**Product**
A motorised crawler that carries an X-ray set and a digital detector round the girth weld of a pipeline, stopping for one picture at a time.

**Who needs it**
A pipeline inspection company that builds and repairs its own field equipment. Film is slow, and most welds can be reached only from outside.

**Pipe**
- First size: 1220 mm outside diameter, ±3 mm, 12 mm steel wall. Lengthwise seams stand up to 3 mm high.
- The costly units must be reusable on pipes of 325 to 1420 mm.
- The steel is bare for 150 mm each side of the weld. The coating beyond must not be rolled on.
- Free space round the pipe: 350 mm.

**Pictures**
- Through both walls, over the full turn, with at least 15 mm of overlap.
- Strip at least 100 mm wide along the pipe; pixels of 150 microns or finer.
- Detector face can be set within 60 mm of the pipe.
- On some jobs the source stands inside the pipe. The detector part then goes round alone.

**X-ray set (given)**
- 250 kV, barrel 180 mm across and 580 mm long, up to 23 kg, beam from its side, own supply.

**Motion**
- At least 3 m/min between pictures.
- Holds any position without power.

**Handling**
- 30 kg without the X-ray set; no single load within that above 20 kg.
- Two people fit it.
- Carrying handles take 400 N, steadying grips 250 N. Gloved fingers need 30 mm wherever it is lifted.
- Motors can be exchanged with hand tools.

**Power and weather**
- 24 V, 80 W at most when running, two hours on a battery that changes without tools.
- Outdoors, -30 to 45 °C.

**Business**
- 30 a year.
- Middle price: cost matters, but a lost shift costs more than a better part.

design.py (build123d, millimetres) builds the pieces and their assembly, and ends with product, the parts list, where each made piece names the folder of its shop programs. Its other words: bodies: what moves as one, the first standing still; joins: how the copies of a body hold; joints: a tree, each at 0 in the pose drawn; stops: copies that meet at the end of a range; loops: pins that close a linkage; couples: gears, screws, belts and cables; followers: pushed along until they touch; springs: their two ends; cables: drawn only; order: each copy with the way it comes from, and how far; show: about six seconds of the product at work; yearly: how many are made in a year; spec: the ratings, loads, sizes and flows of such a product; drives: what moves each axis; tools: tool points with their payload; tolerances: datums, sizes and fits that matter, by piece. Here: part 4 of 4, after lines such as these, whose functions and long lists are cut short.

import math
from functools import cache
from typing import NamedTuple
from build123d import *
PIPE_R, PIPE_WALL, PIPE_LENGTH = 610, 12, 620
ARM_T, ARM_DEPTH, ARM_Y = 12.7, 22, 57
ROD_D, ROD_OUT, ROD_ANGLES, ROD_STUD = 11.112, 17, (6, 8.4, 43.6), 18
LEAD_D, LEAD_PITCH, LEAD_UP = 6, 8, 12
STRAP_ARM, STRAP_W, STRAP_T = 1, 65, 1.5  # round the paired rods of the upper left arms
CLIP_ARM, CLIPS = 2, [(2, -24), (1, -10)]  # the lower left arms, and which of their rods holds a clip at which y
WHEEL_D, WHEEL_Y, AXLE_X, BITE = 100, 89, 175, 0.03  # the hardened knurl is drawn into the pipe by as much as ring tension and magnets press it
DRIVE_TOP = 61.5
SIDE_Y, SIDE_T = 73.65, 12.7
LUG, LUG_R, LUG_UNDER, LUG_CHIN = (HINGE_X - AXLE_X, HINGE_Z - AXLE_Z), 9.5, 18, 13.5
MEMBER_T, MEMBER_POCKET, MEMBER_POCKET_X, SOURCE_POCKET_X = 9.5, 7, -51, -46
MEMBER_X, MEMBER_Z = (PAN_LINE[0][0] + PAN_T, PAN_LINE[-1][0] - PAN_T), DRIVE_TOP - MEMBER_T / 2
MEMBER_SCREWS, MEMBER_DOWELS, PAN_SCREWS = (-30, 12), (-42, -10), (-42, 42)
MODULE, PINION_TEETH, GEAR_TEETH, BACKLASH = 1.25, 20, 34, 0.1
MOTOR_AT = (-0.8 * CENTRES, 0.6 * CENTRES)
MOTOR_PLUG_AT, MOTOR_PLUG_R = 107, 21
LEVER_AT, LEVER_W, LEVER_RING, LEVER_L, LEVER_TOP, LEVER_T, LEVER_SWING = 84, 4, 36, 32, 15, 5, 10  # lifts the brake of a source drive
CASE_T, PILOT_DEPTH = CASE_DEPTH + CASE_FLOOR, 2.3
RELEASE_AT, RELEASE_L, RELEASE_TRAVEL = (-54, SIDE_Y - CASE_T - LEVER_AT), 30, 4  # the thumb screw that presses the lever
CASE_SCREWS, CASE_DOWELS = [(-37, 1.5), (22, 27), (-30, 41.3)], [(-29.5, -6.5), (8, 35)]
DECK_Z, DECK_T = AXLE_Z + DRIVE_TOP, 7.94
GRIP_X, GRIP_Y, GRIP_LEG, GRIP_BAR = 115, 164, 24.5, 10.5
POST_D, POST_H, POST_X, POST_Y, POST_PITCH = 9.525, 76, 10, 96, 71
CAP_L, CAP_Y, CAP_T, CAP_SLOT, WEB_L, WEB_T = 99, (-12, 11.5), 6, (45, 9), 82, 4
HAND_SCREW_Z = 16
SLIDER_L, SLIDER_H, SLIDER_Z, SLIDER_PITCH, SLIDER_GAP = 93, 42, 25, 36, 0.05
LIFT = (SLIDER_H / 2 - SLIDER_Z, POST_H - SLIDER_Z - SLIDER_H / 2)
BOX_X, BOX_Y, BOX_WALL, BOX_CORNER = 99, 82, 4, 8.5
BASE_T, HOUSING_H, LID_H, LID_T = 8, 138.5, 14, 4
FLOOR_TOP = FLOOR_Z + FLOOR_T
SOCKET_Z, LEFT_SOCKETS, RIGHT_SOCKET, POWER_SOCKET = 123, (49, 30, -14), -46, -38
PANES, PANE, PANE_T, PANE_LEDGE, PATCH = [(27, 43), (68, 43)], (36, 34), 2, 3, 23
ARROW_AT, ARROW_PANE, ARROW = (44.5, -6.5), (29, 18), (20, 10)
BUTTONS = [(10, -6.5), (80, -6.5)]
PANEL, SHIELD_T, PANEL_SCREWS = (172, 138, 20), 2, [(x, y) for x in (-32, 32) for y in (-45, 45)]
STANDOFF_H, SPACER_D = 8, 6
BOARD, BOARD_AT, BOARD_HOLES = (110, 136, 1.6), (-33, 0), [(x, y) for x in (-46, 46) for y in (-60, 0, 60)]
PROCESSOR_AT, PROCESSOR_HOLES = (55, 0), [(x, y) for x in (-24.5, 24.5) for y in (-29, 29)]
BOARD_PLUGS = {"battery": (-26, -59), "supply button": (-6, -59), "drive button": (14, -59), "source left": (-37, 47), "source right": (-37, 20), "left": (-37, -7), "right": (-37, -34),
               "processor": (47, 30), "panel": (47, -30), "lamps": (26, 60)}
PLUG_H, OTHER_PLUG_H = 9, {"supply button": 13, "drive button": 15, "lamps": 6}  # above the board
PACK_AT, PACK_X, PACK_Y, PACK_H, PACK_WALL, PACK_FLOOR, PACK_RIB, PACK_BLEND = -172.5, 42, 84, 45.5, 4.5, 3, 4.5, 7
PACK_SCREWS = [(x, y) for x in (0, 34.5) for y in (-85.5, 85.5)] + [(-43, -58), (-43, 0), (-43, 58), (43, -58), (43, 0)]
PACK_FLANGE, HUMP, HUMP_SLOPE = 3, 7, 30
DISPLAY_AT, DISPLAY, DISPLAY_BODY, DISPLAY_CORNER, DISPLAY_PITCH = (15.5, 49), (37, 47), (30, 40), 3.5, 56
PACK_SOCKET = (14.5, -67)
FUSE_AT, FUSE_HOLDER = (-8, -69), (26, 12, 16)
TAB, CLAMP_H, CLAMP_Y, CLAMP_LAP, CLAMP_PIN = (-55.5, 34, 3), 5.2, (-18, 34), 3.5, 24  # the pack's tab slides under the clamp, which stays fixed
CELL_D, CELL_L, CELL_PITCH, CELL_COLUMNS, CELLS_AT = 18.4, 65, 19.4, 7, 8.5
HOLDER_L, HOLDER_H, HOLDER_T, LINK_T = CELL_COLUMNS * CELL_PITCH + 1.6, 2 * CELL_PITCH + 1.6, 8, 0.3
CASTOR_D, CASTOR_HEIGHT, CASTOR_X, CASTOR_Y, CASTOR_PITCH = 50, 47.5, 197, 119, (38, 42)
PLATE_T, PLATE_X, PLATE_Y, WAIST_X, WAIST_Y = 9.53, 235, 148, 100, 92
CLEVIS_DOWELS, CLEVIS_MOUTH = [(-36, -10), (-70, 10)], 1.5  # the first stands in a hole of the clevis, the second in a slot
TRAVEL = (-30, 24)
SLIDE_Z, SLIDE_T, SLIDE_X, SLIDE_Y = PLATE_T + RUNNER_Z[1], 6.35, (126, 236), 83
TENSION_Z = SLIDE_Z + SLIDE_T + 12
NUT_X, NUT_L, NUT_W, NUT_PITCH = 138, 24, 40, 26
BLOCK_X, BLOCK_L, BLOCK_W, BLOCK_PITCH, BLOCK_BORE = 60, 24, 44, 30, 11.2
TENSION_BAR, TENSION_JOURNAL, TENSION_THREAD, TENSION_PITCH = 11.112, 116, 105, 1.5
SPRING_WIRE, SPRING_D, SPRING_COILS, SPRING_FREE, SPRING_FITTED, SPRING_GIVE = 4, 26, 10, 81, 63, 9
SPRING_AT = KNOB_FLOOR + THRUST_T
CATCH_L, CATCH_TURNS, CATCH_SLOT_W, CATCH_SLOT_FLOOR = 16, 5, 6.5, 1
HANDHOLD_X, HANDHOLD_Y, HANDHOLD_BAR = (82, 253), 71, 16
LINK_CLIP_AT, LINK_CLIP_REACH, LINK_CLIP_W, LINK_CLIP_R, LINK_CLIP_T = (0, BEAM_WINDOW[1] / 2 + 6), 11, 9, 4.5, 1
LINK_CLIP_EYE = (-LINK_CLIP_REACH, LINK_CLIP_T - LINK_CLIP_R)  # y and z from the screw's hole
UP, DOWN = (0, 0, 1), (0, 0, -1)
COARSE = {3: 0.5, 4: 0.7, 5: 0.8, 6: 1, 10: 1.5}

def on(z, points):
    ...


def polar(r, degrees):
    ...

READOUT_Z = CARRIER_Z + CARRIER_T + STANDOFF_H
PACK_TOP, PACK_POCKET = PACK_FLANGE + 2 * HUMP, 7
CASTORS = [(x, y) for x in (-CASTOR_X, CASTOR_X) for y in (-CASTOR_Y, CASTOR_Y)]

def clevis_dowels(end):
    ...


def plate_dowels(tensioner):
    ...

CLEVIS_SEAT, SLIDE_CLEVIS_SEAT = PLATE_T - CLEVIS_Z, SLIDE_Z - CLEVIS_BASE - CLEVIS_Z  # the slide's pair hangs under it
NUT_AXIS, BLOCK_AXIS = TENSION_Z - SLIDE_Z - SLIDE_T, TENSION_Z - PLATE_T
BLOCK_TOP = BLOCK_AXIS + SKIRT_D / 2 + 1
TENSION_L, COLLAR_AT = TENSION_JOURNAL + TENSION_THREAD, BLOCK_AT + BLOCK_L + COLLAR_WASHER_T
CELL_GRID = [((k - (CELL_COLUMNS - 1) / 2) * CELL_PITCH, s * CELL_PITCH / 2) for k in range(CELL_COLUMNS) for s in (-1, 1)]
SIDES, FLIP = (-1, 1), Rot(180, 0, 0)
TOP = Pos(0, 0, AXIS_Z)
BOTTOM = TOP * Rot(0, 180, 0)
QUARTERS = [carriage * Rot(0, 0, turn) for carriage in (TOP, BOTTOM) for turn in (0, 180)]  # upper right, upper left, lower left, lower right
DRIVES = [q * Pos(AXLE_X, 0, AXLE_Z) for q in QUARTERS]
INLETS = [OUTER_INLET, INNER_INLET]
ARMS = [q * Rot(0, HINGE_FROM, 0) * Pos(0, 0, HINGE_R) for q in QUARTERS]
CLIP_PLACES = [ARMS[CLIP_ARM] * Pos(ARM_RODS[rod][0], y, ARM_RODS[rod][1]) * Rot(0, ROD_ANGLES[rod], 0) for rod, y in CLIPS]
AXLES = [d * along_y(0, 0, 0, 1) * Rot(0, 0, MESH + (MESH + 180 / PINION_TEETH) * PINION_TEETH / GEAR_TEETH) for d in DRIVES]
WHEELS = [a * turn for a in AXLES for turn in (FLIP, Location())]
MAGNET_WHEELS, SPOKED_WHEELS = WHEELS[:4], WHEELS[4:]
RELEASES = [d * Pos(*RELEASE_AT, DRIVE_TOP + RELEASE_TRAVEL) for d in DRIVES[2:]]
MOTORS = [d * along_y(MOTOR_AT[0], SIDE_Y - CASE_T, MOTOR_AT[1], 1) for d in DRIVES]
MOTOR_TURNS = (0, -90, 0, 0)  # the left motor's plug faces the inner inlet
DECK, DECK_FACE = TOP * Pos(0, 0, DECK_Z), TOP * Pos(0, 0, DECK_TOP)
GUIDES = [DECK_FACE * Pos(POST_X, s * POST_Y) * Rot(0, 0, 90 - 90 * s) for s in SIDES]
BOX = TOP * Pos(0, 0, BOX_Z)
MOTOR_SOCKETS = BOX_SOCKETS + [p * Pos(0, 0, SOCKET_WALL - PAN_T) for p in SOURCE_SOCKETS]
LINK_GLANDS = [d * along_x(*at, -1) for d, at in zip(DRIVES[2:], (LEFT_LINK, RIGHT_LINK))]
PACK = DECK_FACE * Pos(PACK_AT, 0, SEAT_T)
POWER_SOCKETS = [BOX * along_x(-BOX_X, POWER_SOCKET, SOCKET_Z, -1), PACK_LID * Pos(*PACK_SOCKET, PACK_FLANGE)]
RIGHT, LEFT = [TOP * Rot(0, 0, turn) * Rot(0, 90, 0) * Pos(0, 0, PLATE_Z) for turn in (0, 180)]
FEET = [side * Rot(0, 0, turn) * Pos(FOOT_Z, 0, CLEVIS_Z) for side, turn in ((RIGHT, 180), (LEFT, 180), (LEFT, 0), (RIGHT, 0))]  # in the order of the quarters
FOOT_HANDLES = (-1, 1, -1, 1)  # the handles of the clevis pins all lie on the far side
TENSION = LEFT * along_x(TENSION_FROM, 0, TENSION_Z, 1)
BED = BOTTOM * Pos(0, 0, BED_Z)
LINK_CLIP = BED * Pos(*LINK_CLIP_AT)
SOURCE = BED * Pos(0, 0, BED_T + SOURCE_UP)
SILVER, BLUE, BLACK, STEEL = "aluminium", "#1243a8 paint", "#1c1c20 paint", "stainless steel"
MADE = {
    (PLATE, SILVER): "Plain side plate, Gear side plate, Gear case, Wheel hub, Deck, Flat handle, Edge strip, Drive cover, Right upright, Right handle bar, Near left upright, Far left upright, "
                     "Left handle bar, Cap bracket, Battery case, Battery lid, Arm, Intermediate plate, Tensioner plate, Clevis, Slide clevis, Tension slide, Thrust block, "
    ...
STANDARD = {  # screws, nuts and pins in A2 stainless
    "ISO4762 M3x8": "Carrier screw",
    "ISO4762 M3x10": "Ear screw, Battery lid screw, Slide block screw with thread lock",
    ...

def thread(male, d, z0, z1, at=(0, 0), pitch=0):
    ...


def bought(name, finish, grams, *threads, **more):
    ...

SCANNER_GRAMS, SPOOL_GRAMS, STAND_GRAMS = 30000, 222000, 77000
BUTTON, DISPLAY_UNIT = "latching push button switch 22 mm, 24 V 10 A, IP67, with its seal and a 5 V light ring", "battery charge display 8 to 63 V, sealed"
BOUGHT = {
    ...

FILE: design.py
    "Display rim": bought(DISPLAY_UNIT, "#c4c6c8 plastic", 1),
    "Display screen": bought(DISPLAY_UNIT, "#18e8e0 plastic", 2),
    "Clamp liner": bought("rubber strip 12 x 3, self-adhesive", "black rubber", 12, material="rubber EPDM"),
}
PIECES = {name: {"folder": name.lower().replace(" ", "_"), "material": material, "finish": finish} for (material, finish), names in MADE.items() for name in names.split(", ")}
PIECES |= {name: {"bought": size, "finish": STEEL} for size, names in STANDARD.items() for name in names.split(", ")} | BOUGHT
PIECES["Cover screw"]["finish"] = "blackened steel"
PIECES["Cross rod"]["threads"] = [thread(True, 5, s * (ARM_Y + ROD_STUD), s * (ARM_Y + 8)) for s in SIDES]
PIECES["Tension screw"]["threads"] = [thread(True, 10, TENSION_L, TENSION_JOURNAL)]
PIECES["Tension nut"]["threads"] = [{**thread(False, 10, 0, 0), "from": [NUT_L / 2, 0, NUT_AXIS], "to": [-NUT_L / 2, 0, NUT_AXIS]}]


def lot(name, count, k=0):
    """The names of the k-th lot of so many copies."""
    return [f"{name}-{k * count + i + 1}" for i in range(count)]


def nth(name, k):
    return f"{name}-{k + 1}"


def point(place, *p):
    return [round(v, 3) for v in (place * Pos(*p)).position]


def way(place, *v):
    return [round(a - b, 4) for a, b in zip((place * Pos(*v)).position, place.position)]


def put(copies, place=None, towards=UP, travel=40):
    """A step of the assembly; the copies come from that side of the place."""
    step = {"put": [copies] if isinstance(copies, str) else copies}
    return step | {"from": way(place, *towards), "travel": travel} if place else step


def group(name, *steps):
    return {"group": name, "steps": list(steps)}


def copies_in(*steps):
    return [c for s in steps for c in (copies_in(*s["steps"]) if "steps" in s else s["put"]) if c[0] != "@"]


X_PLUS, X_MINUS, Y_PLUS, Y_MINUS = (1, 0, 0), (-1, 0, 0), (0, 1, 0), (0, -1, 0)
BOTH = (Y_MINUS, Y_PLUS)
CORNERS = ("right", "left", "source left", "source right")
CROSS_MEMBERS = ("Right cross member-1", "Left cross member-1", "Cross member-1", "Cross member-2")

PANS = ("Drive pan-1", "Drive pan-2", "Left source pan-1", "Right source pan-1")


def bearing_plate(k, side):
    d, n = DRIVES[k], 2 * k + side
    return group(f"side plate {n}", put(nth(("Plain side plate", "Gear side plate")[side], k)),
                 put([nth("Bearing outer ring", n), nth("Bearing inner ring", n)], d, BOTH[1 - side]), put(nth("Shaft seal", n), d, BOTH[side]),
                 *[put([nth("Pinion bearing outer ring", k), nth("Pinion bearing inner ring", k)], d, Y_MINUS)] * side,
                 put([nth("Pan gasket", n), *lot("Side plate dowel", 2, n), *lot("Gear case dowel", 2, k) * side], d, BOTH[1 - side]),
                 put(nth("Handle stop", k), d, Y_PLUS) if side else put(nth("Lug lock screw", k), d, DOWN, 20))

def disc_of(n, side):
    return nth(f"{side} wheel disc", n) if n < len(MAGNET_WHEELS) else nth(f"{side} spoked disc", n - len(MAGNET_WHEELS))


def wheel(n):
    w = WHEELS[n]
    return group(f"wheel {n}", put(nth("Wheel hub", n)), put(disc_of(n, "Inner"), w, DOWN), *[put(nth("Wheel magnet", n), w)] * (n < len(MAGNET_WHEELS)), put(disc_of(n, "Outer"), w),
                 put(lot("Wheel screw with thread lock", 4, n), w))


def source_pan(k):
    """The right source drive is closed first. Its lead then passes the left pan's gland and is soldered to its socket; both glands are drawn tight once the drives sit on the deck."""
    d = DRIVES[k]
    sockets = [put(lot("Motor socket", 2, 2), d, X_MINUS, 15), put(lot("Socket nut with thread lock", 2, 2), d, X_PLUS, 15)] * (k == 2)
    return group(f"pan {k}", put(PANS[k]), put(nth("Cable gland", k), d, X_MINUS, 10), put(nth("Gland nut", k - 2), d, X_PLUS, 10), *sockets)


def drive(k):
    """The motor's lead is plugged in before the plain side plate goes on. In the detector carriage its free end passes the grommet now and the gland later, and gets its outer plug last."""
    d, a = DRIVES[k], AXLES[k]
    uprights = [put(lot("Right upright", 2), d), put(lot("Right upright screw", 4), d, DOWN)] * (k == 0)
    member, pan = (f"@cross member {k}", PANS[k]) if k < 2 else (CROSS_MEMBERS[k], f"@pan {k}")
    return [
        bearing_plate(k, 0), bearing_plate(k, 1), wheel(2 * k), wheel(2 * k + 1),
        group(f"axle {k}", put(nth("Axle", k)), put(nth("Key", 3 * k + 1), a, X_PLUS), put(nth("Gear", k), a, UP, 60)),
        group(f"gear case {k}", put(nth("Gear case", k)), put([nth("Gearmotor", k), nth("Gearmotor shaft", k), *[nth("Brake lever", k - 2)] * (k > 1)], d, Y_MINUS),
              put(lot("Motor screw with thread lock", 4, k), d, Y_PLUS), put(nth("Pinion", k), d, Y_PLUS), put(nth("Pinion set screw with thread lock", k), d, X_MINUS), put(nth("Gear case plug", k), d, X_MINUS)),
        group(f"cross member {k}", put(CROSS_MEMBERS[k]), put(nth("Grommet", k), d, DOWN, 10), *uprights) if k < 2 else source_pan(k),
        group(f"{CORNERS[k]} drive", put(f"@side plate {2 * k + 1}"), put(f"@axle {k}", d, Y_MINUS, 60), put(f"@gear case {k}", d, Y_MINUS, 200), put(lot("Gear case screw", 3, k), d, Y_PLUS),
              put(member, d, Y_MINUS, 150), put(lot("Side plate screw", 2, 2 * k + 1), d, Y_PLUS), put(pan, d, Y_MINUS, 190),
              put(f"@side plate {2 * k}", d, Y_MINUS), put(lot("Side plate screw", 2, 2 * k), d, Y_MINUS), put(lot("Pan screw with thread lock", 2, 2 * k), d, X_MINUS), put(lot("Pan screw with thread lock", 2, 2 * k + 1), d, X_PLUS),
              put([nth("Key", 3 * k), nth("Key", 3 * k + 2)], a, X_PLUS, 8),
              *(step for side in (0, 1) for step in (put(f"@wheel {2 * k + side}", d, BOTH[side]), put(nth("Axle screw with thread lock", 2 * k + side), d, BOTH[side])))),
    ]


def each_side(name, count, place, first=0):
    return [put(lot(name, count, first + side), place, BOTH[side]) for side in (0, 1)]


DETECTOR_STEPS = [
    group("panel carrier", put("Panel carrier-1"), put(lot("Clinch nut", 4), TOP, DOWN, 10)),
    group("panel", put("Flat panel-1"), put("Tungsten shield-1", TOP), put(lot("Shield spacer", 4), TOP), put("@panel carrier", TOP), put(lot("Panel standoff", 4), TOP, UP, 60),
          put("Readout board-1", TOP, UP, 60), put(lot("Board screw", 4), TOP)),
    group("base", put("Base frame-1"), put("Entrance window-1", TOP), put("Base gasket-1", TOP)),
    group("lid", put("Detector lid-1"), put(["Antenna frame-1", "Radio window-1", "Arrow lens-1"], TOP), put(["Patch antenna-1", "Wi-Fi antenna-1", "Arrow lamp-1"], TOP, DOWN), put("Arrow frame-1", TOP),
          *(put([nth("Push button", k), nth("Button light ring", k)], TOP) for k in (0, 1)), put(lot("Button nut", 2), TOP, DOWN), put("Lid gasket-1", TOP, DOWN)),
    *(group(f"slider {k}", put(nth("Slider", k)), put(lot("Guide bush", 2, 2 * k), TOP, DOWN), put(lot("Guide bush", 2, 2 * k + 1), TOP)) for k in (0, 1)),
    group("detector", put("Detector housing-1"), put(lot("Motor socket", 3), TOP, X_PLUS, 15), put("Motor socket-4", TOP, X_MINUS, 15), put(lot("Socket nut with thread lock", 3) + ["Power socket-1"], TOP, X_MINUS),
          put("Socket nut with thread lock-4", TOP, X_PLUS), put(lot("Socket screw with sealant", 4), TOP, X_MINUS), put("Readout thermal pad-1", TOP, DOWN), put("Processor thermal pad-1", TOP, UP, 70),
          put("@panel", TOP, DOWN, 80), put(lot("Carrier screw", 4), TOP, UP, 90), put(lot("Standoff", 10), TOP, UP, 90),
          {"put": ["Control board-1"], "path": [[0, 0, 12], [8, 0, 0], [0, 0, 70]]}, put("Processor module-1", TOP, UP, 70), put(lot("Board screw", 14)[4:], TOP, UP, 70),
          put("@base", TOP, DOWN), put(lot("Base screw", 6), TOP, DOWN), put("@lid", TOP), put(lot("Lid screw", 4) + lot("Ear screw", 4), TOP),
          *(put(f"@slider {k}", TOP, BOTH[k]) for k in (0, 1)), *each_side("Slider screw", 2, TOP)),
]
BATTERY_STEPS = [
    group("cells", put("Cell holder-1"), put(lot("Cell", 14), TOP, X_PLUS, 70), put("Cell holder-2", TOP, X_PLUS),
          put(lot("Cell link", 6)[::2] + ["End link-2"], TOP, X_PLUS), put(lot("Cell link", 6)[1::2] + ["End link-1"], TOP, X_MINUS)),
    group("battery lid", put("Battery lid-1"), put("Display gasket-1", TOP), put(["Charge display-1", "Display rim-1", "Display screen-1"], TOP), put(lot("Display screw", 2) + ["Power socket-2"], TOP), put(lot("Socket screw with sealant", 4, 1), TOP),
          put("Protection board-1", TOP, DOWN)),
    group("battery", put("Battery case-1"), put("Battery vent-1", TOP, Y_MINUS), put("@cells", TOP, UP, 50), put("Cell cage-1", TOP, UP, 50), put("Fuse holder-1", TOP, UP, 50),
          put("Battery gasket-1", TOP), put("@battery lid", TOP), put(lot("Battery lid screw", len(PACK_SCREWS)), TOP)),
]
CARRIAGE_STEPS = group(
    "detector carriage", put("Deck-1"), put(["Flat handle-1", "Edge strip-1"], TOP, DOWN), put(lot("Strip screw", 8), TOP), put(lot("Guide post", 4), TOP), put(lot("Post screw", 4), TOP, DOWN),
    put(["Near left upright-1", "Far left upright-1"], TOP), put(lot("Upright foot screw", 2), TOP), put(lot("Left upright screw", 2), TOP, DOWN),
    put("@right drive", TOP, DOWN, 150), put("@left drive", TOP, DOWN), put(lot("Deck screw", 4) + lot("Sunk deck screw", 4), TOP),
    put("Drive cover-1", TOP, UP, 140), put(lot("Cover screw", 8) + lot("Cable gland", 2), TOP), put("Right handle bar-1", TOP), *each_side("Right bar screw", 2, TOP),
    put("Battery seat-1", TOP, UP, 140), put(lot("Seat screw", 4) + lot("Seat dowel", 2), TOP), put("Battery clamp-1", TOP), put("Battery clamp screw-1", TOP),
    put("Left handle bar-1", TOP), *each_side("Left bar screw", 1, TOP),
    put("@detector", TOP, UP, 200), put(lot("Cap bracket", 2), TOP, UP, 90), put(lot("Cap bracket screw", 4), TOP), *each_side("Hand screw", 1, TOP),
    {"put": ["@battery"], "path": [[CLAMP_LAP + 0.3, 0, 0], [0, 0, CLAMP_H + 0.4], [-160, 0, 0]]}, put("Battery thumb screw-1", TOP, Y_MINUS))
SOURCE_STEPS = [
    group("source seat", put("Seat plate-1"), put(lot("Source saddle", 2), BOTTOM), put(lot("Saddle screw", 4), BOTTOM, DOWN), put(lot("Clamp liner", 2), BOTTOM, UP, 80)),
    *(group(f"clamp cap {k}", put(nth("Clamp cap", k)), put(nth("Clamp liner", 2 + k), BOTTOM, DOWN, 80)) for k in (0, 1)),
    group("source carriage", put("Source deck-1"), put("@source left drive", BOTTOM, DOWN), put("@source right drive", BOTTOM, DOWN),
          put(lot("Source deck screw", 8), BOTTOM), put("Link lead clip-1", BOTTOM), put("Link clip screw with thread lock-1", BOTTOM),
          put("@source seat", BOTTOM), put(lot("Seat plate washer", 4), BOTTOM), put(lot("Seat plate screw", 4), BOTTOM),
          put(lot("Release screw", 2), BOTTOM)),
]
LOADING_STEPS = [put("X-ray source-1", BOTTOM, UP, 110), put("@clamp cap 0", BOTTOM, UP, 110), put("@clamp cap 1", BOTTOM, UP, 110), put(lot("Clamp screw", 4), BOTTOM)]


def lock_screw_of(k):
    """It is run down on a gauge pin of 4.4 mm, and left to set."""
    return put(nth("Clevis lock screw", k), FEET[k], DOWN, 15)


def castors(k, side):
    return [*(put([nth("Castor fork", n), nth("Castor wheel", n)], side, DOWN) for n in range(4 * k, 4 * k + 4)), put(lot("Castor screw with thread lock", 16, k), side, DOWN)]


RIGHT_STEPS = group("right carriage", put("Intermediate plate-1"), put(lot("Clevis dowel", 8), RIGHT), put(lot("Clevis", 4), RIGHT), put(lot("Clevis screw", 8), RIGHT, DOWN),
                    lock_screw_of(0), lock_screw_of(3), *castors(0, RIGHT))
SLIDE_STEPS = group("slide", put("Tension slide-1"), put(lot("Slide clevis dowel", 4), LEFT, DOWN), put(lot("Slide clevis", 2), LEFT, DOWN), put(lot("Slide clevis screw", 4) + ["Tension nut-1"], LEFT),
                    put(lot("Slide screw", 2), LEFT, DOWN), lock_screw_of(2))
SCREW_STEPS = group("tension screw", put("Tension screw-1"), put("Tension knob-1", TENSION, DOWN, 100), put("Knob pin-1", TENSION, X_PLUS),
                    put(["Thrust bearing shaft ring-1", "Thrust bearing housing ring-1"], TENSION, UP, 210), put("Tension spring-1", TENSION, UP, 200), put("Spring washer-1", TENSION, UP, 140),
                    put("Thrust block-1", TENSION, UP, 140), put("Collar washer-1", TENSION, UP, 110), put("Collar nut-1", TENSION, UP, 110), put("Collar nut-2", TENSION, UP, 110),
                    put("@slide", TENSION, UP, 80))
# The rail screws are tightened last of all, when the slide has been run from end to end.
LEFT_STEPS = group("left carriage", put("Tensioner plate-1"), put(lot("Clevis dowel", 4, 2), LEFT), put(lot("Clevis", 2, 2), LEFT), put(lot("Clevis screw", 4, 2), LEFT, DOWN), lock_screw_of(1),
                   *(put([nth("Slide rail", k), nth("Slide block", k)], LEFT) for k in (0, 1)), put(lot("Rail screw with thread lock", 6), LEFT, DOWN), put("Stop sleeve-1", LEFT), put("Stop screw-1", LEFT),
                   put("@tension screw", LEFT), put(lot("Slide block screw with thread lock", 8), LEFT), put(lot("Thrust block screw", 2), LEFT, DOWN), put("Tension catch-1", LEFT), *castors(1, LEFT))


def arm_frame(k):
    a = ARMS[k]
    return [*(group(f"arm {2 * k + side}", put(nth("Arm", 2 * k + side)), put(lot("Hinge bush", 2, 2 * k + side), a, BOTH[side])) for side in (0, 1)),
            group(f"arm frame {k}", put(f"@arm {2 * k}"), put(lot("Cross rod", 3, k), a, Y_PLUS), *[put(lot("Lead clip", 2), a, Y_PLUS, 110)] * (k == CLIP_ARM),
                  put(f"@arm {2 * k + 1}", a, Y_PLUS), *each_side("Dome nut with thread lock", 3, a, 2 * k), *[{"put": ["Rod strap-1"], "in_place": "wound"}] * (k == STRAP_ARM))]


def turned_in(pin, place, at, towards, degrees):
    """A pin goes in with its handle away from the pipe, and is turned so far to lock."""
    return put(pin, place, towards, 240) | {"turn": {"at": point(place, *at), "axis": way(place, *Y_PLUS), "angle": -degrees}}


def pinned(k):
    return [put(f"@arm frame {k}", QUARTERS[k], (0.98, 0, 0.2), 120),
            turned_in(nth("Carriage pin", k), DRIVES[k], (LUG[0], 0, LUG[1]), Y_PLUS, 90), turned_in(nth("Clevis pin", k), FEET[k], (0, 0, 0), (0, FOOT_HANDLES[k], 0), 180),
            put(nth("Lug plunger", k), DRIVES[k], DOWN, 20), put(nth("Clevis plunger", k), FEET[k], DOWN, 15)]


ORDER = [
    *(step for k in (0, 1, 3, 2) for step in drive(k) + arm_frame(k)), *DETECTOR_STEPS, *BATTERY_STEPS, CARRIAGE_STEPS, *SOURCE_STEPS, RIGHT_STEPS, SLIDE_STEPS, SCREW_STEPS, LEFT_STEPS,
    # Two people hold the side carriages and the empty source carriage to the pipe until the arms are pinned. The ring is tightened with both release screws turned in,
    # so that the source carriage rolls and both halves take the same pull, while the detector carriage's brakes hold it. Then the tension catch is run into its slot, the release screws are backed off, and the source goes on.
    put("Spool stand-1"), put("Test spool-1", TOP, Y_PLUS), put("@detector carriage", TOP, UP, 100), put("@right carriage", RIGHT), put("@left carriage", LEFT), put("@source carriage", BOTTOM),
    *(step for k in range(4) for step in pinned(k)), *LOADING_STEPS,
    put(lot("Motor plug", 3), TOP, X_MINUS, 12), put("Motor plug-4", TOP, X_PLUS, 12), put(lot("Motor plug", 2, 2), DRIVES[2], X_PLUS, 12),
    *(put([nth(part, k) for part in ("Power plug", "Power plug latch", "Power plug ring")], place, UP, 12) for k, place in enumerate(POWER_SOCKETS)),
]

AXLE_BODIES = {f"{corner} axle": [nth("Axle", k), nth("Gear", k), *lot("Key", 3, k), *lot("Bearing inner ring", 2, k), *lot("Axle screw with thread lock", 2, k), *copies_in(wheel(2 * k), wheel(2 * k + 1))]
               for k, corner in enumerate(CORNERS)}
ROTOR_BODIES = {f"{corner} pinion": [nth(part, k) for part in ("Gearmotor shaft", "Pinion", "Pinion set screw with thread lock", "Pinion bearing inner ring")] for k, corner in enumerate(CORNERS)}
CASTOR_BODIES = {f"castor {k + 1}": [nth("Castor wheel", k)] for k in range(8)}
ARM_BODIES = {f"{corner} arms": copies_in(*arm_frame(k)) for k, corner in enumerate(CORNERS)}
RELEASE_BODIES = {f"{corner} {part.lower()}": [nth(part, k)] for k, corner in enumerate(CORNERS[2:]) for part in ("Brake lever", "Release screw")}
SMALL_BODIES = AXLE_BODIES | ROTOR_BODIES | CASTOR_BODIES | RELEASE_BODIES | {
    "near hand screw": ["Hand screw-1"],
    "far hand screw": ["Hand screw-2"],
    "tension catch": ["Tension catch-1"],
    "tension screw": ["Tension screw-1", "Tension knob-1", "Knob pin-1", "Thrust bearing shaft ring-1", *lot("Collar nut", 2)],
}


def rest_of(*copies):
    moving = {c for body in SMALL_BODIES.values() for c in body}
    return [c for c in copies if c not in moving]


def hinge_parts(kind, *quarters):
    return [nth(part, k) for k in quarters for part in {"lug": ("Carriage pin", "Lug plunger"), "clevis": ("Clevis pin", "Clevis plunger")}[kind]]


def power_plug_parts(k):
    return [nth(part, k) for part in ("Power plug", "Power plug latch", "Power plug ring")]


RUNNERS = lot("Slide block", 2) + lot("Slide block screw with thread lock", 8)
BODIES = {
    "pipe": ["Test spool-1", "Spool stand-1"],
    "detector carriage": rest_of(*copies_in(*drive(0), *drive(1), *BATTERY_STEPS, CARRIAGE_STEPS), *hinge_parts("lug", 0, 1), *power_plug_parts(1)),
    "detector": copies_in(*DETECTOR_STEPS) + lot("Motor plug", 4) + power_plug_parts(0),
    "source carriage": rest_of(*copies_in(*drive(2), *drive(3), *SOURCE_STEPS, *LOADING_STEPS), *hinge_parts("lug", 2, 3), *lot("Motor plug", 2, 2)),
    "right carriage": rest_of(*copies_in(RIGHT_STEPS), *hinge_parts("clevis", 0, 3)),
    "left carriage": rest_of(*(c for c in copies_in(LEFT_STEPS, SCREW_STEPS) if c not in RUNNERS), *hinge_parts("clevis", 1)),
    "tension slide": copies_in(SLIDE_STEPS) + RUNNERS + hinge_parts("clevis", 2),
} | ARM_BODIES | SMALL_BODIES

JOINS = [
    ["Test spool-1", "Spool stand-1", "weld"],
    *([nth("Bearing outer ring", 2 * k + 1), nth("Gear side plate", k), "press"] for k in range(4)),
    *([nth("Pinion bearing outer ring", k), nth("Gear side plate", k), "press"] for k in range(4)),
    *([nth("Pan gasket", n), nth(("Plain side plate", "Gear side plate")[n % 2], n // 2), "glue"] for n in range(8)),
    *([pan, member, "glue"] for pan, member in zip(PANS, CROSS_MEMBERS)),  # both laps are bedded in silicone sealant
    *([nth("Guide bush", n), nth("Slider", n // 4), "press"] for n in range(8)),
    *([nth("Clevis dowel", n), "Intermediate plate-1" if n < 8 else "Tensioner plate-1", "press"] for n in range(12)),
    *([pin, "Tension slide-1", "press"] for pin in lot("Slide clevis dowel", 4)),
    *(["Rod strap-1", nth("Cross rod", 3 * STRAP_ARM + rod), "tie"] for rod in (0, 1)),
    *([f"{board} thermal pad-1", "Detector housing-1", "glue"] for board in ("Readout", "Processor")),
    *([nth("Shaft seal", n), nth(("Plain side plate", "Gear side plate")[n % 2], n // 2), "press"] for n in range(8)),
    *([pin, nth(("Plain side plate", "Gear side plate")[n % 2], n // 2), "press"] for n in range(8) for pin in lot("Side plate dowel", 2, n) + lot("Gear case dowel", 2, n // 2) * (n % 2)),
    *([nth("Wheel magnet", n), nth("Inner wheel disc", n), "magnet"] for n in range(len(MAGNET_WHEELS))),
    *([nth("Handle stop", k), nth("Gear side plate", k), "press"] for k in range(4)),
    *([nth("Hinge bush", n), nth("Arm", n // 2), "press"] for n in range(16)),
    *([nut, "Panel carrier-1", "press"] for nut in lot("Clinch nut", 4)),
    *([pin, "Battery seat-1", "press"] for pin in lot("Seat dowel", 2)),
    *([nth("Grommet", k), CROSS_MEMBERS[k], "press"] for k in (0, 1)),
    *([nth("Gear case plug", k), nth("Gear case", k), "press"] for k in range(4)),
    *([nth("Lead clip", k), nth("Cross rod", 3 * CLIP_ARM + rod), "clamp"] for k, (rod, _) in enumerate(CLIPS)),
    ["Display screen-1", "Charge display-1", "glue"],
    ["Knob pin-1", "Tension knob-1", "press"],
    ["Entrance window-1", "Base frame-1", "glue"],
    *([pane, "Detector lid-1", "glue"] for pane in ("Antenna frame-1", "Radio window-1", "Arrow lens-1", "Arrow frame-1")),
    ["Patch antenna-1", "Antenna frame-1", "glue"], ["Wi-Fi antenna-1", "Radio window-1", "glue"], ["Arrow frame-1", "Arrow lens-1", "glue"], ["Arrow lamp-1", "Arrow lens-1", "glue"],
    *([nth("Power plug", k), nth("Power socket", k), "snap"] for k in (0, 1)),
    *([cell, holder, "glue"] for cell in lot("Cell", 14) for holder in lot("Cell holder", 2)),
    *([nth("Cell link", k), nth("Cell", 2 * k + i), "weld"] for k in range(6) for i in range(4)),  # spot welds; a link joins two plus ends to two minus ends
    *([nth("End link", k), cell, "weld"] for k in (0, 1) for cell in lot("Cell", 2, 6 * k)),
    ["Protection board-1", "Battery lid-1", "glue"], ["Fuse holder-1", "Battery case-1", "glue"],
    ["Lid gasket-1", "Detector lid-1", "glue"], ["Base gasket-1", "Base frame-1", "glue"], ["Battery gasket-1", "Battery case-1", "glue"], ["Display gasket-1", "Battery lid-1", "glue"],
    *([nth("Clamp liner", k), nth(("Source saddle", "Clamp cap")[k // 2], k % 2), "glue"] for k in range(4)),
    *([liner, "X-ray source-1", "clamp"] for liner in lot("Clamp liner", 4)),
]

Y_AXIS = [0, 1, 0]
HOSTS = ("detector carriage", "detector carriage", "source carriage", "source carriage")
LUGS, FOOT_PINS = [point(d, LUG[0], 0, LUG[1]) for d in DRIVES], [point(f, 0, 0, 0) for f in FEET]


def hinge(name, base, moves, at, **more):
    return {"name": name, "type": "hinge", "on": base, "moves": moves, "at": at, "axis": Y_AXIS, **more}


JOINTS = [
    # There is no pin on the pipe's axis: the ring rolls on its wheels, and could do so without end. The range is the controller's
    hinge("orbit", "pipe", "detector carriage", point(TOP, 0, 0, 0), range=[-380, 380]),
    # The arm hinges have no stops. Their ranges are the free swing of an open ring; closed and tight on the pipe they stand still
    hinge("right arm hinge", "detector carriage", "right arms", LUGS[0], range=[-86, 82]),
    hinge("right carriage hinge", "right arms", "right carriage", FOOT_PINS[0], range=[-115, 78]),
    hinge("lower right arm hinge", "right carriage", "source right arms", FOOT_PINS[3], range=[-115, 78]),
    hinge("source carriage hinge", "source right arms", "source carriage", LUGS[3], range=[-50, 82]),
    hinge("left arm hinge", "detector carriage", "left arms", LUGS[1], range=[-82, 73]),
    hinge("left carriage hinge", "left arms", "left carriage", FOOT_PINS[1], range=[-78, 115]),
    {"name": "tensioner", "type": "slide", "on": "left carriage", "moves": "tension slide", "at": point(LEFT, NUT_X, 0, TENSION_Z), "axis": way(LEFT, *X_PLUS), "range": [0, TRAVEL[1]]},
    # The screw can also yield 9 mm along its axis against the spring, which so keeps 550 to 830 N in the arms
    # The spring keeps the M10 thread loaded in its brass nut, and with a lead angle of 3 degrees the thread locks itself.
    {"name": "tension knob", "type": "hinge", "on": "left carriage", "moves": "tension screw", "at": point(LEFT, BLOCK_X, 0, TENSION_Z), "axis": way(LEFT, *X_MINUS),
     "range": [0, TRAVEL[1] * 360 / TENSION_PITCH], "after": {"right arm hinge": 0, "right carriage hinge": 0, "left arm hinge": 0, "left carriage hinge": 0, "tension catch": CATCH_TURNS * 360},
     "holds_by": ["Tension screw-1", "Tension nut-1"]},
    {"name": "tension catch", "type": "screw", "on": "left carriage", "moves": "tension catch", "at": point(LEFT, BLOCK_X, 0, PLATE_T + BLOCK_TOP), "axis": way(LEFT, *UP), "pitch": COARSE[6],
     "range": [0, CATCH_L * 360], "comes_out": True},
    hinge("lower left arm hinge", "tension slide", "source left arms", FOOT_PINS[2], range=[-82, 114]),
    *(hinge(f"{corner} axle", HOSTS[k], f"{corner} axle", point(DRIVES[k], 0, 0, 0)) for k, corner in enumerate(CORNERS)),
    *(hinge(f"{corner} pinion", HOSTS[k], f"{corner} pinion", point(MOTORS[k], 0, 0, 0)) for k, corner in enumerate(CORNERS)),
    *(hinge(f"castor {4 * n + k + 1}", body, f"castor {4 * n + k + 1}", point(side, x, y, -CASTOR_HEIGHT))
      for n, (body, side) in enumerate((("right carriage", RIGHT), ("left carriage", LEFT))) for k, (x, y) in enumerate(CASTORS)),
    {"name": "detector height", "type": "slide", "on": "detector carriage", "moves": "detector", "at": point(DECK_FACE, POST_X, 0, SLIDER_Z), "axis": list(UP), "range": list(LIFT),
     "after": {"near hand screw": 180, "far hand screw": 180}, "holds_by": ["Hand screw-1", "Cap bracket-1"]},
    *({"name": f"{side} hand screw", "type": "screw", "on": "detector", "moves": f"{side} hand screw", "at": point(g, 0, CAP_Y[1], HAND_SCREW_Z), "axis": way(g, *Y_PLUS), "pitch": COARSE[6],
       "range": [0, 11 * 360], "comes_out": True}
      for side, g in zip(("near", "far"), GUIDES)),
    *({"name": f"{corner} release screw", "type": "screw", "on": "source carriage", "moves": f"{corner} release screw", "at": point(r, 0, 0, 0), "axis": way(r, *UP), "pitch": COARSE[6],
       "range": [-RELEASE_TRAVEL * 360, (RELEASE_L - RELEASE_TRAVEL) * 360], "comes_out": True}
      for corner, r in zip(CORNERS[2:], RELEASES)),
    *(hinge(f"{corner} brake lever", "source carriage", f"{corner} brake lever", point(m, 0, 0, -LEVER_AT), axis=way(m, *DOWN), range=[0, LEVER_SWING]) for corner, m in zip(CORNERS[2:], MOTORS[2:])),
]


def rolling(joint, ratio, wheel):
    return {"follows": joint, "drive": "right axle", "ratio": ratio, "between": ["Test spool-1", wheel], "friction": True, "planet": True}


COUPLES = [
    rolling("orbit", WHEEL_D / 2 / PIPE_R, "Outer wheel disc-1"),
    *(rolling(f"{corner} axle", 1, disc_of(2 * k, "Outer")) for k, corner in enumerate(CORNERS) if k),
    *({"follows": f"{corner} pinion", "drive": f"{corner} axle", "ratio": -GEAR_TEETH / PINION_TEETH, "between": [nth("Pinion", k), nth("Gear", k)]} for k, corner in enumerate(CORNERS)),
    *(rolling(f"castor {k + 1}", WHEEL_D / CASTOR_D, nth("Castor wheel", k)) for k in range(8)),
    {"follows": "tensioner", "drive": "tension knob", "ratio": TENSION_PITCH / 360, "between": ["Tension nut-1", "Tension screw-1"]},
]

ORANGE, WIRE_D = "#d9603c rubber", 3.5
PLUG_L, POWER_PLUG_L, GLAND_H, GLAND_TAIL, SOCKET_TAIL, SHEATH_END = 38, 70, 16, 6, 11, MEMBER_T + 2
BOARD_TOP = FLOOR_TOP + STANDOFF_H + BOARD[2]


def end(body, place, p, heading):
    return [[body, point(place, *p), way(place, *heading)]]


def via(body, place, *points):
    return [[body, point(place, *p)] for p in points]


def cable(d, finish, *legs):
    return {"d": d, "finish": finish, "through": [p for leg in legs for p in leg]}


def from_plug(k):
    return end("detector", MOTOR_SOCKETS[k], (0, 0, PLUG_L), UP)


def source_lead(k, start, y):
    """Over the battery, under the handle, and along the cross rods of the left arms to the near end of the source carriage. It is 2300 long, which serves the 1420 mm arm set too."""
    def on_ring(body, *places):
        return via(body, TOP, *((-polar(r, 90 - a)[0], y + dy, polar(r, 90 - a)[1]) for r, a, dy in places))
    return cable(LEAD_D, ORANGE, from_plug(k), via("detector carriage", TOP, *start), on_ring("left arms", (789, 21.3, 4), (752, 30, 3), (725, 43.2, 0), (730, 55.4, -12), (735, 62.3, -31)),
                 on_ring("left carriage", (724, 69, -30), (713, 76, -32), (710, 83, -52), (711, 90, -62), (724, 104, -56)),
                 *(end("source left arms", clip, (x, (0.5 - k) * LEAD_PITCH, LEAD_UP), X_MINUS) for clip in CLIP_PLACES for x in (4, -4)),
                 end("source carriage", MOTOR_SOCKETS[4 + k], (0, 0, PLUG_L), DOWN))


def link_lead():
    """From the left source drive to the right one, under the deck and through its clip; its sheath ends behind each gland."""
    left, right = LINK_GLANDS
    return cable(LEAD_D, ORANGE, *(end("source carriage", left, (0, 0, z), UP) for z in (-GLAND_TAIL, GLAND_H)),
                 *(end("source carriage", LINK_CLIP, (s * LINK_CLIP_W / 2, *LINK_CLIP_EYE), X_MINUS) for s in (1, -1)),
                 *(end("source carriage", right, (0, 0, z), DOWN) for z in (GLAND_H, -GLAND_TAIL)))


def through_gland(k):
    """The sheath runs on through the gland, which grips and seals it, and the grommet, and ends inside the drive."""
    return [p for z in (DECK_T + GLAND_H, 0, -SHEATH_END) for p in end(HOSTS[k], DRIVES[k], (*INLETS[k], DRIVE_TOP + z), DOWN)]


def from_sheath(k):
    return end(HOSTS[k], DRIVES[k], (*INLETS[k], DRIVE_TOP - SHEATH_END), DOWN)


def from_socket(k):
    return end("source carriage", MOTOR_SOCKETS[4 + k], (0, 0, -SOCKET_TAIL), DOWN)


def motor_lead(k, start, *bends):
    """The seven cores, bare of their sheath, from its end or from the socket to the plug at the motor's encoder end."""
    x, z = polar(1, 45 - MOTOR_TURNS[k])
    return cable(WIRE_D, "black rubber", start, via(HOSTS[k], DRIVES[k], *bends),
                 end(HOSTS[k], DRIVES[k], (MOTOR_AT[0] + x * MOTOR_PLUG_R, SIDE_Y - CASE_T - MOTOR_PLUG_AT, MOTOR_AT[1] + z * MOTOR_PLUG_R), (-x, 0, -z)))


def wire(start, heading, bends, finish, arriving=DOWN, d=WIRE_D, body="detector", place=BOX):
    return cable(d, "black rubber", end(body, place, start, heading), via(body, place, *bends), end(body, place, finish, arriving))


def balance_lead(k):
    side, y = (-1) ** k, CELLS_AT + CELL_GRID[2 * k][0] + CELL_PITCH / 2
    return wire((side * CELL_END[0], y, 38), UP, [(side * 31.5, y, 44.2), (side * 20, y, 44.4)], (side * 8, 8 * k - 26, PACK_H + 1), UP, 0.8, "detector carriage", PACK)


def board_plug(name):
    return BOARD_AT[0] + BOARD_PLUGS[name][0], BOARD_AT[1] + BOARD_PLUGS[name][1], BOARD_TOP + OTHER_PLUG_H.get(name, PLUG_H)


INNER, LID_TOP, READOUT_TOP, PROCESSOR_TOP = BOX_X - SOCKET_TAIL, HOUSING_H + LID_H, READOUT_Z + 1.6, FLOOR_TOP + STANDOFF_H + 1.6
CELL_END = (CELL_L / 2 + LINK_T, CELL_GRID[-1][0])
FUSE_TOP, PACK_SOCKET_TAIL = PACK_FLOOR + FUSE_HOLDER[2], PACK_H + PACK_FLANGE - 12

# Supply rails
#   VBAT  23 to 29 V, 7 A at most: cells, protection board, fuse of 7.5 A, power lead, fuse of 6.3 A, reverse-polarity switch and button 1.
#         It takes 2 A while scanning, and 6.7 A for the moment in which all four axles stall. A cold pack is run down to 20 V, on which converters, bridges and cold brake coils still work.
#         Two hours at the mean 48 W are 96 Wh; the pack gives about 165 Wh warm, and 110 Wh at -30 C. The 80 W are its peak.
#   VM    VBAT through button 2, which so cuts the drives and drops the brakes: four bridges limited to 1.4 A each, and four brakes of 0.12 A behind a resettable fuse of 1.1 A.
#   12 V  1 A, converter module on VBAT: panel and readout board.
#   5 V   2 A, converter module on VBAT: processor with its radios, and lamps. The encoders have a branch of their own, with a resettable fuse of 0.2 A, a blocking diode and a clamp.
#   3.3 V 0.1 A, regulator on 5 V: microcontroller, with watchdog and stall detection, and the tilt sensor, which gives the ring's angle from gravity and so shows wheel slip.
# Each axle has a DRV8871 bridge and a timer input for its encoder, and one lead of seven cores: motor, motor, brake, ground, 5 V, A, B.
# Both source leads plug into the left source drive, and a link lead goes on to the right one. It crosses the motor cores, and A and B, so that either source lead may go into either socket.
# A and B are pulled up by 1 k to the encoders' 5 V and held by 4.7 nF at the socket, which cuts the motor cores' crosstalk to 0.6 V; a filter of 10 us and a Schmitt buffer follow.
# On the board the battery, button 1, button 2, panel, processor and lamps each have a plug that fits no other header; the four axles' plugs are alike, pin for pin.
# One high-side switch lifts the four brakes, and the microcontroller reads its output back.
CABLES = [
    cable(LEAD_D, ORANGE, end("detector carriage", POWER_SOCKETS[1], (0, 0, POWER_PLUG_L), UP),
          via("detector carriage", TOP, (-161, -72, 857), (-180, -76, 870), (-215, -74, 864), (-252, -65, 838), (-256, -53, 808), (-229, -41, 788)), end("detector", POWER_SOCKETS[0], (0, 0, POWER_PLUG_L), DOWN)),
    cable(LEAD_D, ORANGE, from_plug(3), via("detector carriage", TOP, (189, -62, 793), (222, -55, 805), (247, -34, 824), (256, -4, 845), (248, 23, 852), (230, 37, 838), (215, 33, 803), (197, 11, 765)),
          through_gland(0)),
    cable(LEAD_D, ORANGE, from_plug(2), via("detector carriage", TOP, (-165, -14, 787), (-194, -1, 792), (-213, 24, 796), (-207, 56, 798), (-184, 86, 798), (-152, 96, 794), (-128, 86, 778), (-120, 67, 750)),
          through_gland(1)),
    source_lead(0, [(-167, 46, 786), (-199, 34, 786), (-228, 24, 778)], 14),
    source_lead(1, [(-166, 26, 785), (-198, 18, 784), (-227, 13, 776)], 6),
    motor_lead(0, from_sheath(0), (3, -19, 45), (3, -36, 42), (-2, -53, 44)), motor_lead(1, from_sheath(1), (-53, -61, 44)),
    motor_lead(2, from_socket(0), (10, -2, 37), (8, -23, 32), (8, -40, 40), (-4, -55, 41)),
    cable(WIRE_D, "black rubber", from_socket(1), via("source carriage", DRIVES[2], (4, -21, 44), (-14, 11, 45), (-41, 46, 41), (-47, 57, 42)), end("source carriage", LINK_GLANDS[0], (0, 0, -GLAND_TAIL), UP)),
    link_lead(),
    motor_lead(3, end("source carriage", LINK_GLANDS[1], (0, 0, -GLAND_TAIL), DOWN), (-38, -50, 44), (-20, -30, 46), (0, -27, 45), (8, -42, 44), (1, -55, 43)),
    *(wire((-INNER, y, SOCKET_Z), X_PLUS, [], board_plug(name)) for y, name in zip(LEFT_SOCKETS, ("source left", "source right", "left"))),
    wire((INNER, RIGHT_SOCKET, SOCKET_Z), X_MINUS, [(0, -42, 112), (-52, -36, 110)], board_plug("right")),
    wire((-INNER + 1, POWER_SOCKET, SOCKET_Z), X_PLUS, [], board_plug("battery"), d=4),

    *(wire((*at, LID_TOP - 32), DOWN, bends, board_plug(name)) for at, bends, name in zip(BUTTONS, ([(0, -20, 104), (-28, -48, 110)], [(66, -18, 104), (20, -50, 110), (-6, -56, 113)]), ("supply button", "drive button"))),
    *(wire((x, y + 5, LID_TOP - 32), DOWN, [(0.7 * x - 2, 18, 106), (0.2 * x - 6, 46, 106)], board_plug("lamps"), d=1.6) for x, y in BUTTONS),
    wire((*ARROW_AT, LID_TOP - PANE_T - 5), DOWN, [(20, 30, 122)], board_plug("lamps"), d=2.5),
    wire(board_plug("processor"), UP, [(29, 33, 104)], (PROCESSOR_AT[0] - 10, 36, PROCESSOR_TOP + 7.4)),
    wire(board_plug("panel"), UP, [(22, -46, 104), (42, -61, 92), (45, -62, 68), (30, -62, 48), (0, -62, 41)], (-10, -49, READOUT_TOP + 4), Y_PLUS, d=2.5),
    wire((PROCESSOR_AT[0], -42.5, PROCESSOR_TOP + 7), Y_MINUS, [(58, -60, 78), (54, -64, 60), (38, -66, 44), (18, -63, 41)], (12, -50.5, READOUT_TOP + 6), Y_PLUS, d=3),
    wire((0, 46.5, READOUT_TOP + 1), Y_PLUS, [(0, 64, 30), (0, 74, 22)], (0, PANEL[1] / 2, 15), Y_MINUS, d=0.5),
    *(wire((*at, LID_TOP - PANE_T - depth), DOWN, [], (PROCESSOR_AT[0] + x, 32, PROCESSOR_TOP + 1.9), d=1.2) for at, depth, x in zip(PANES, (5, 1.5), (5, 11))),
    wire((CELL_END[0], CELLS_AT + CELL_END[1], 38), UP, [(30, 60, 46), (26, 40, 46.5)], (20, 25, PACK_H + 3), Y_MINUS, 2, "detector carriage", PACK),
    wire((-CELL_END[0], CELLS_AT - CELL_END[1], 38), UP, [(-31.5, -48, 44.2), (-22, -44, 44.4)], (-10, -33, PACK_H + 3), Y_PLUS, 1.6, "detector carriage", PACK),
    *(balance_lead(k) for k in range(CELL_COLUMNS - 1)),
    wire((-2, -33, PACK_H + 3), Y_MINUS, [(-6, -52, 44.2), (-13, -65, 36)], (FUSE_AT[0] - 7, FUSE_AT[1], FUSE_TOP), DOWN, 2, "detector carriage", PACK),
    wire((FUSE_AT[0] + 7, FUSE_AT[1], FUSE_TOP), UP, [(5, -68, 27)], (12, PACK_SOCKET[1], PACK_SOCKET_TAIL), UP, 2, "detector carriage", PACK),
    wire((17, -33, PACK_H + 3), Y_MINUS, [(17, -50, 44), (17, -58, 43), (17, -62, 30)], (17, PACK_SOCKET[1], PACK_SOCKET_TAIL), UP, 2, "detector carriage", PACK),
    *(wire((x, 25, PACK_H + 3), Y_PLUS, [], (x, DISPLAY_AT[1], PACK_H + PACK_TOP - 8), UP, 1.2, "detector carriage", PACK) for x in (8, 12)),
]
STEP = 360 * PIPE_R / (WHEEL_D / 2) / 28  # 28 equal steps of 137 mm go round the pipe
HAND_SCREWS = ("near hand screw", "far hand screw")
SHOW = [
    {"move": dict.fromkeys(HAND_SCREWS, 180), "seconds": 0.3}, {"move": {"detector height": 28}, "seconds": 0.6}, {"move": {"detector height": 0}, "seconds": 0.6},
    {"move": dict.fromkeys(HAND_SCREWS, 0), "seconds": 0.3},
    *(step for k in (1, 2) for step in ({"move": {"right axle": k * STEP}, "seconds": 0.5}, {"light": True, "seconds": 0.3})),
    {"move": {"right axle": 360 * PIPE_R / (WHEEL_D / 2)}, "seconds": 3.5},
]


def placed_closely(points, zone=0.025):
    return {"features": [{"at": list(p), "d": 4, "position": zone} for p in points]}


CLEVIS_DOWEL_ZONE = 0.05
MEMBER_DOWEL_PLACES = [(x, MEMBER_Z) for x in MEMBER_DOWELS]
TOLERANCES = {
    "Plain side plate": placed_closely(on(SIDE_T / 2, MEMBER_DOWEL_PLACES)),
    "Gear side plate": placed_closely(on(SIDE_T / 2, MEMBER_DOWEL_PLACES + CASE_DOWELS)),
    "Gear case": placed_closely(on(3, CASE_DOWELS)),
    **dict.fromkeys(("Cross member", "Left cross member", "Right cross member"), placed_closely([(x, s * (SIDE_Y - 3), MEMBER_T / 2) for s in SIDES for x in MEMBER_DOWELS])),
    # The dowels line each pair of clevises up for their pin, which has 0.2 of play; the clevis's slot takes up the error in their pitch.
    "Intermediate plate": placed_closely(on(PLATE_T - 3, plate_dowels(False)), CLEVIS_DOWEL_ZONE),
    "Tensioner plate": placed_closely(on(PLATE_T - 3, plate_dowels(True)), CLEVIS_DOWEL_ZONE),
    "Tension slide": placed_closely(on(SLIDE_T / 2, clevis_dowels(1)), CLEVIS_DOWEL_ZONE),
    **{piece: placed_closely([(CLEVIS_DOWELS[0][0], seat + 3, CLEVIS_DOWELS[0][1])]) for piece, seat in (("Clevis", CLEVIS_SEAT), ("Slide clevis", SLIDE_CLEVIS_SEAT))},
}

product = {
    "name": "Pipe girth weld X-ray crawler",
    "yearly": 30,
    "pieces": PIECES,
    "bodies": BODIES,
    "joins": JOINS,
    "joints": JOINTS,
    "loops": [{"between": ["source left arms", "source carriage"], "at": LUGS[2], "axis": Y_AXIS}],
    "couples": COUPLES,
    "stops": [{"joint": "detector height", "at": LIFT[0], "between": ["Slider-1", "Deck-1"]}, {"joint": "detector height", "at": LIFT[1], "between": ["Slider-1", "Cap bracket-1"]},
              {"joint": "tensioner", "at": TRAVEL[1], "between": ["Tension slide-1", "Stop screw-1"]},
              *({"joint": f"{corner} release screw", "at": -RELEASE_TRAVEL * 360, "between": [nth("Release screw", k), nth("Cross member", k)]} for k, corner in enumerate(CORNERS[2:]))],
    "followers": [{"joint": f"{corner} brake lever", "between": [nth("Brake lever", k), nth("Release screw", k)], "toward": -1} for k, corner in enumerate(CORNERS[2:])],
    "springs": [{"copy": "Tension spring-1", "from": ["tension screw", point(TENSION, 0, 0, SPRING_AT)], "to": ["left carriage", point(TENSION, 0, 0, SPRING_AT + SPRING_FITTED)]}],
    # Each axle is rated after its 20:34 gears. Through the 100 mm wheels the four together give the orbit 249 N m, 498 at peak, and 6.4 degrees a second, against 128 N m of unbalance.
    "drives": [{"joint": f"{corner} axle", "by": [nth("Gearmotor", k), nth("Gearmotor shaft", k)], "rated": 5.1, "peak": 10.2, "speed": 77.6, "brake": True} for k, corner in enumerate(CORNERS)],
    "tools": [{"on": "Seat plate-1", "at": point(SOURCE, 0, 0, 0), "payload_kg": 23}],
    "cables": CABLES,
    "order": ORDER,
    "show": SHOW,
    "tolerances": TOLERANCES,
    "spec": {"grams": SCANNER_GRAMS + SPOOL_GRAMS + STAND_GRAMS, "volts": 24, "watts": 80, "run_hours": 2, "celsius": [-30, 45], "use": "outdoor",
             "loads": [{"on": "Left handle bar-1", "newtons": 400, "way": list(UP)}, {"on": "Right handle bar-1", "newtons": 400, "way": list(UP)},
                       {"on": "Flat handle-1", "newtons": 250, "way": list(DOWN), "at": point(DECK, 0, GRIP_BAR / 2 - GRIP_Y, 0)},
                       {"on": "Source deck-1", "newtons": 250, "way": list(UP), "at": point(BED, HANDHOLD_X[1] + HANDHOLD_BAR / 2, 0, 0)}]},
}
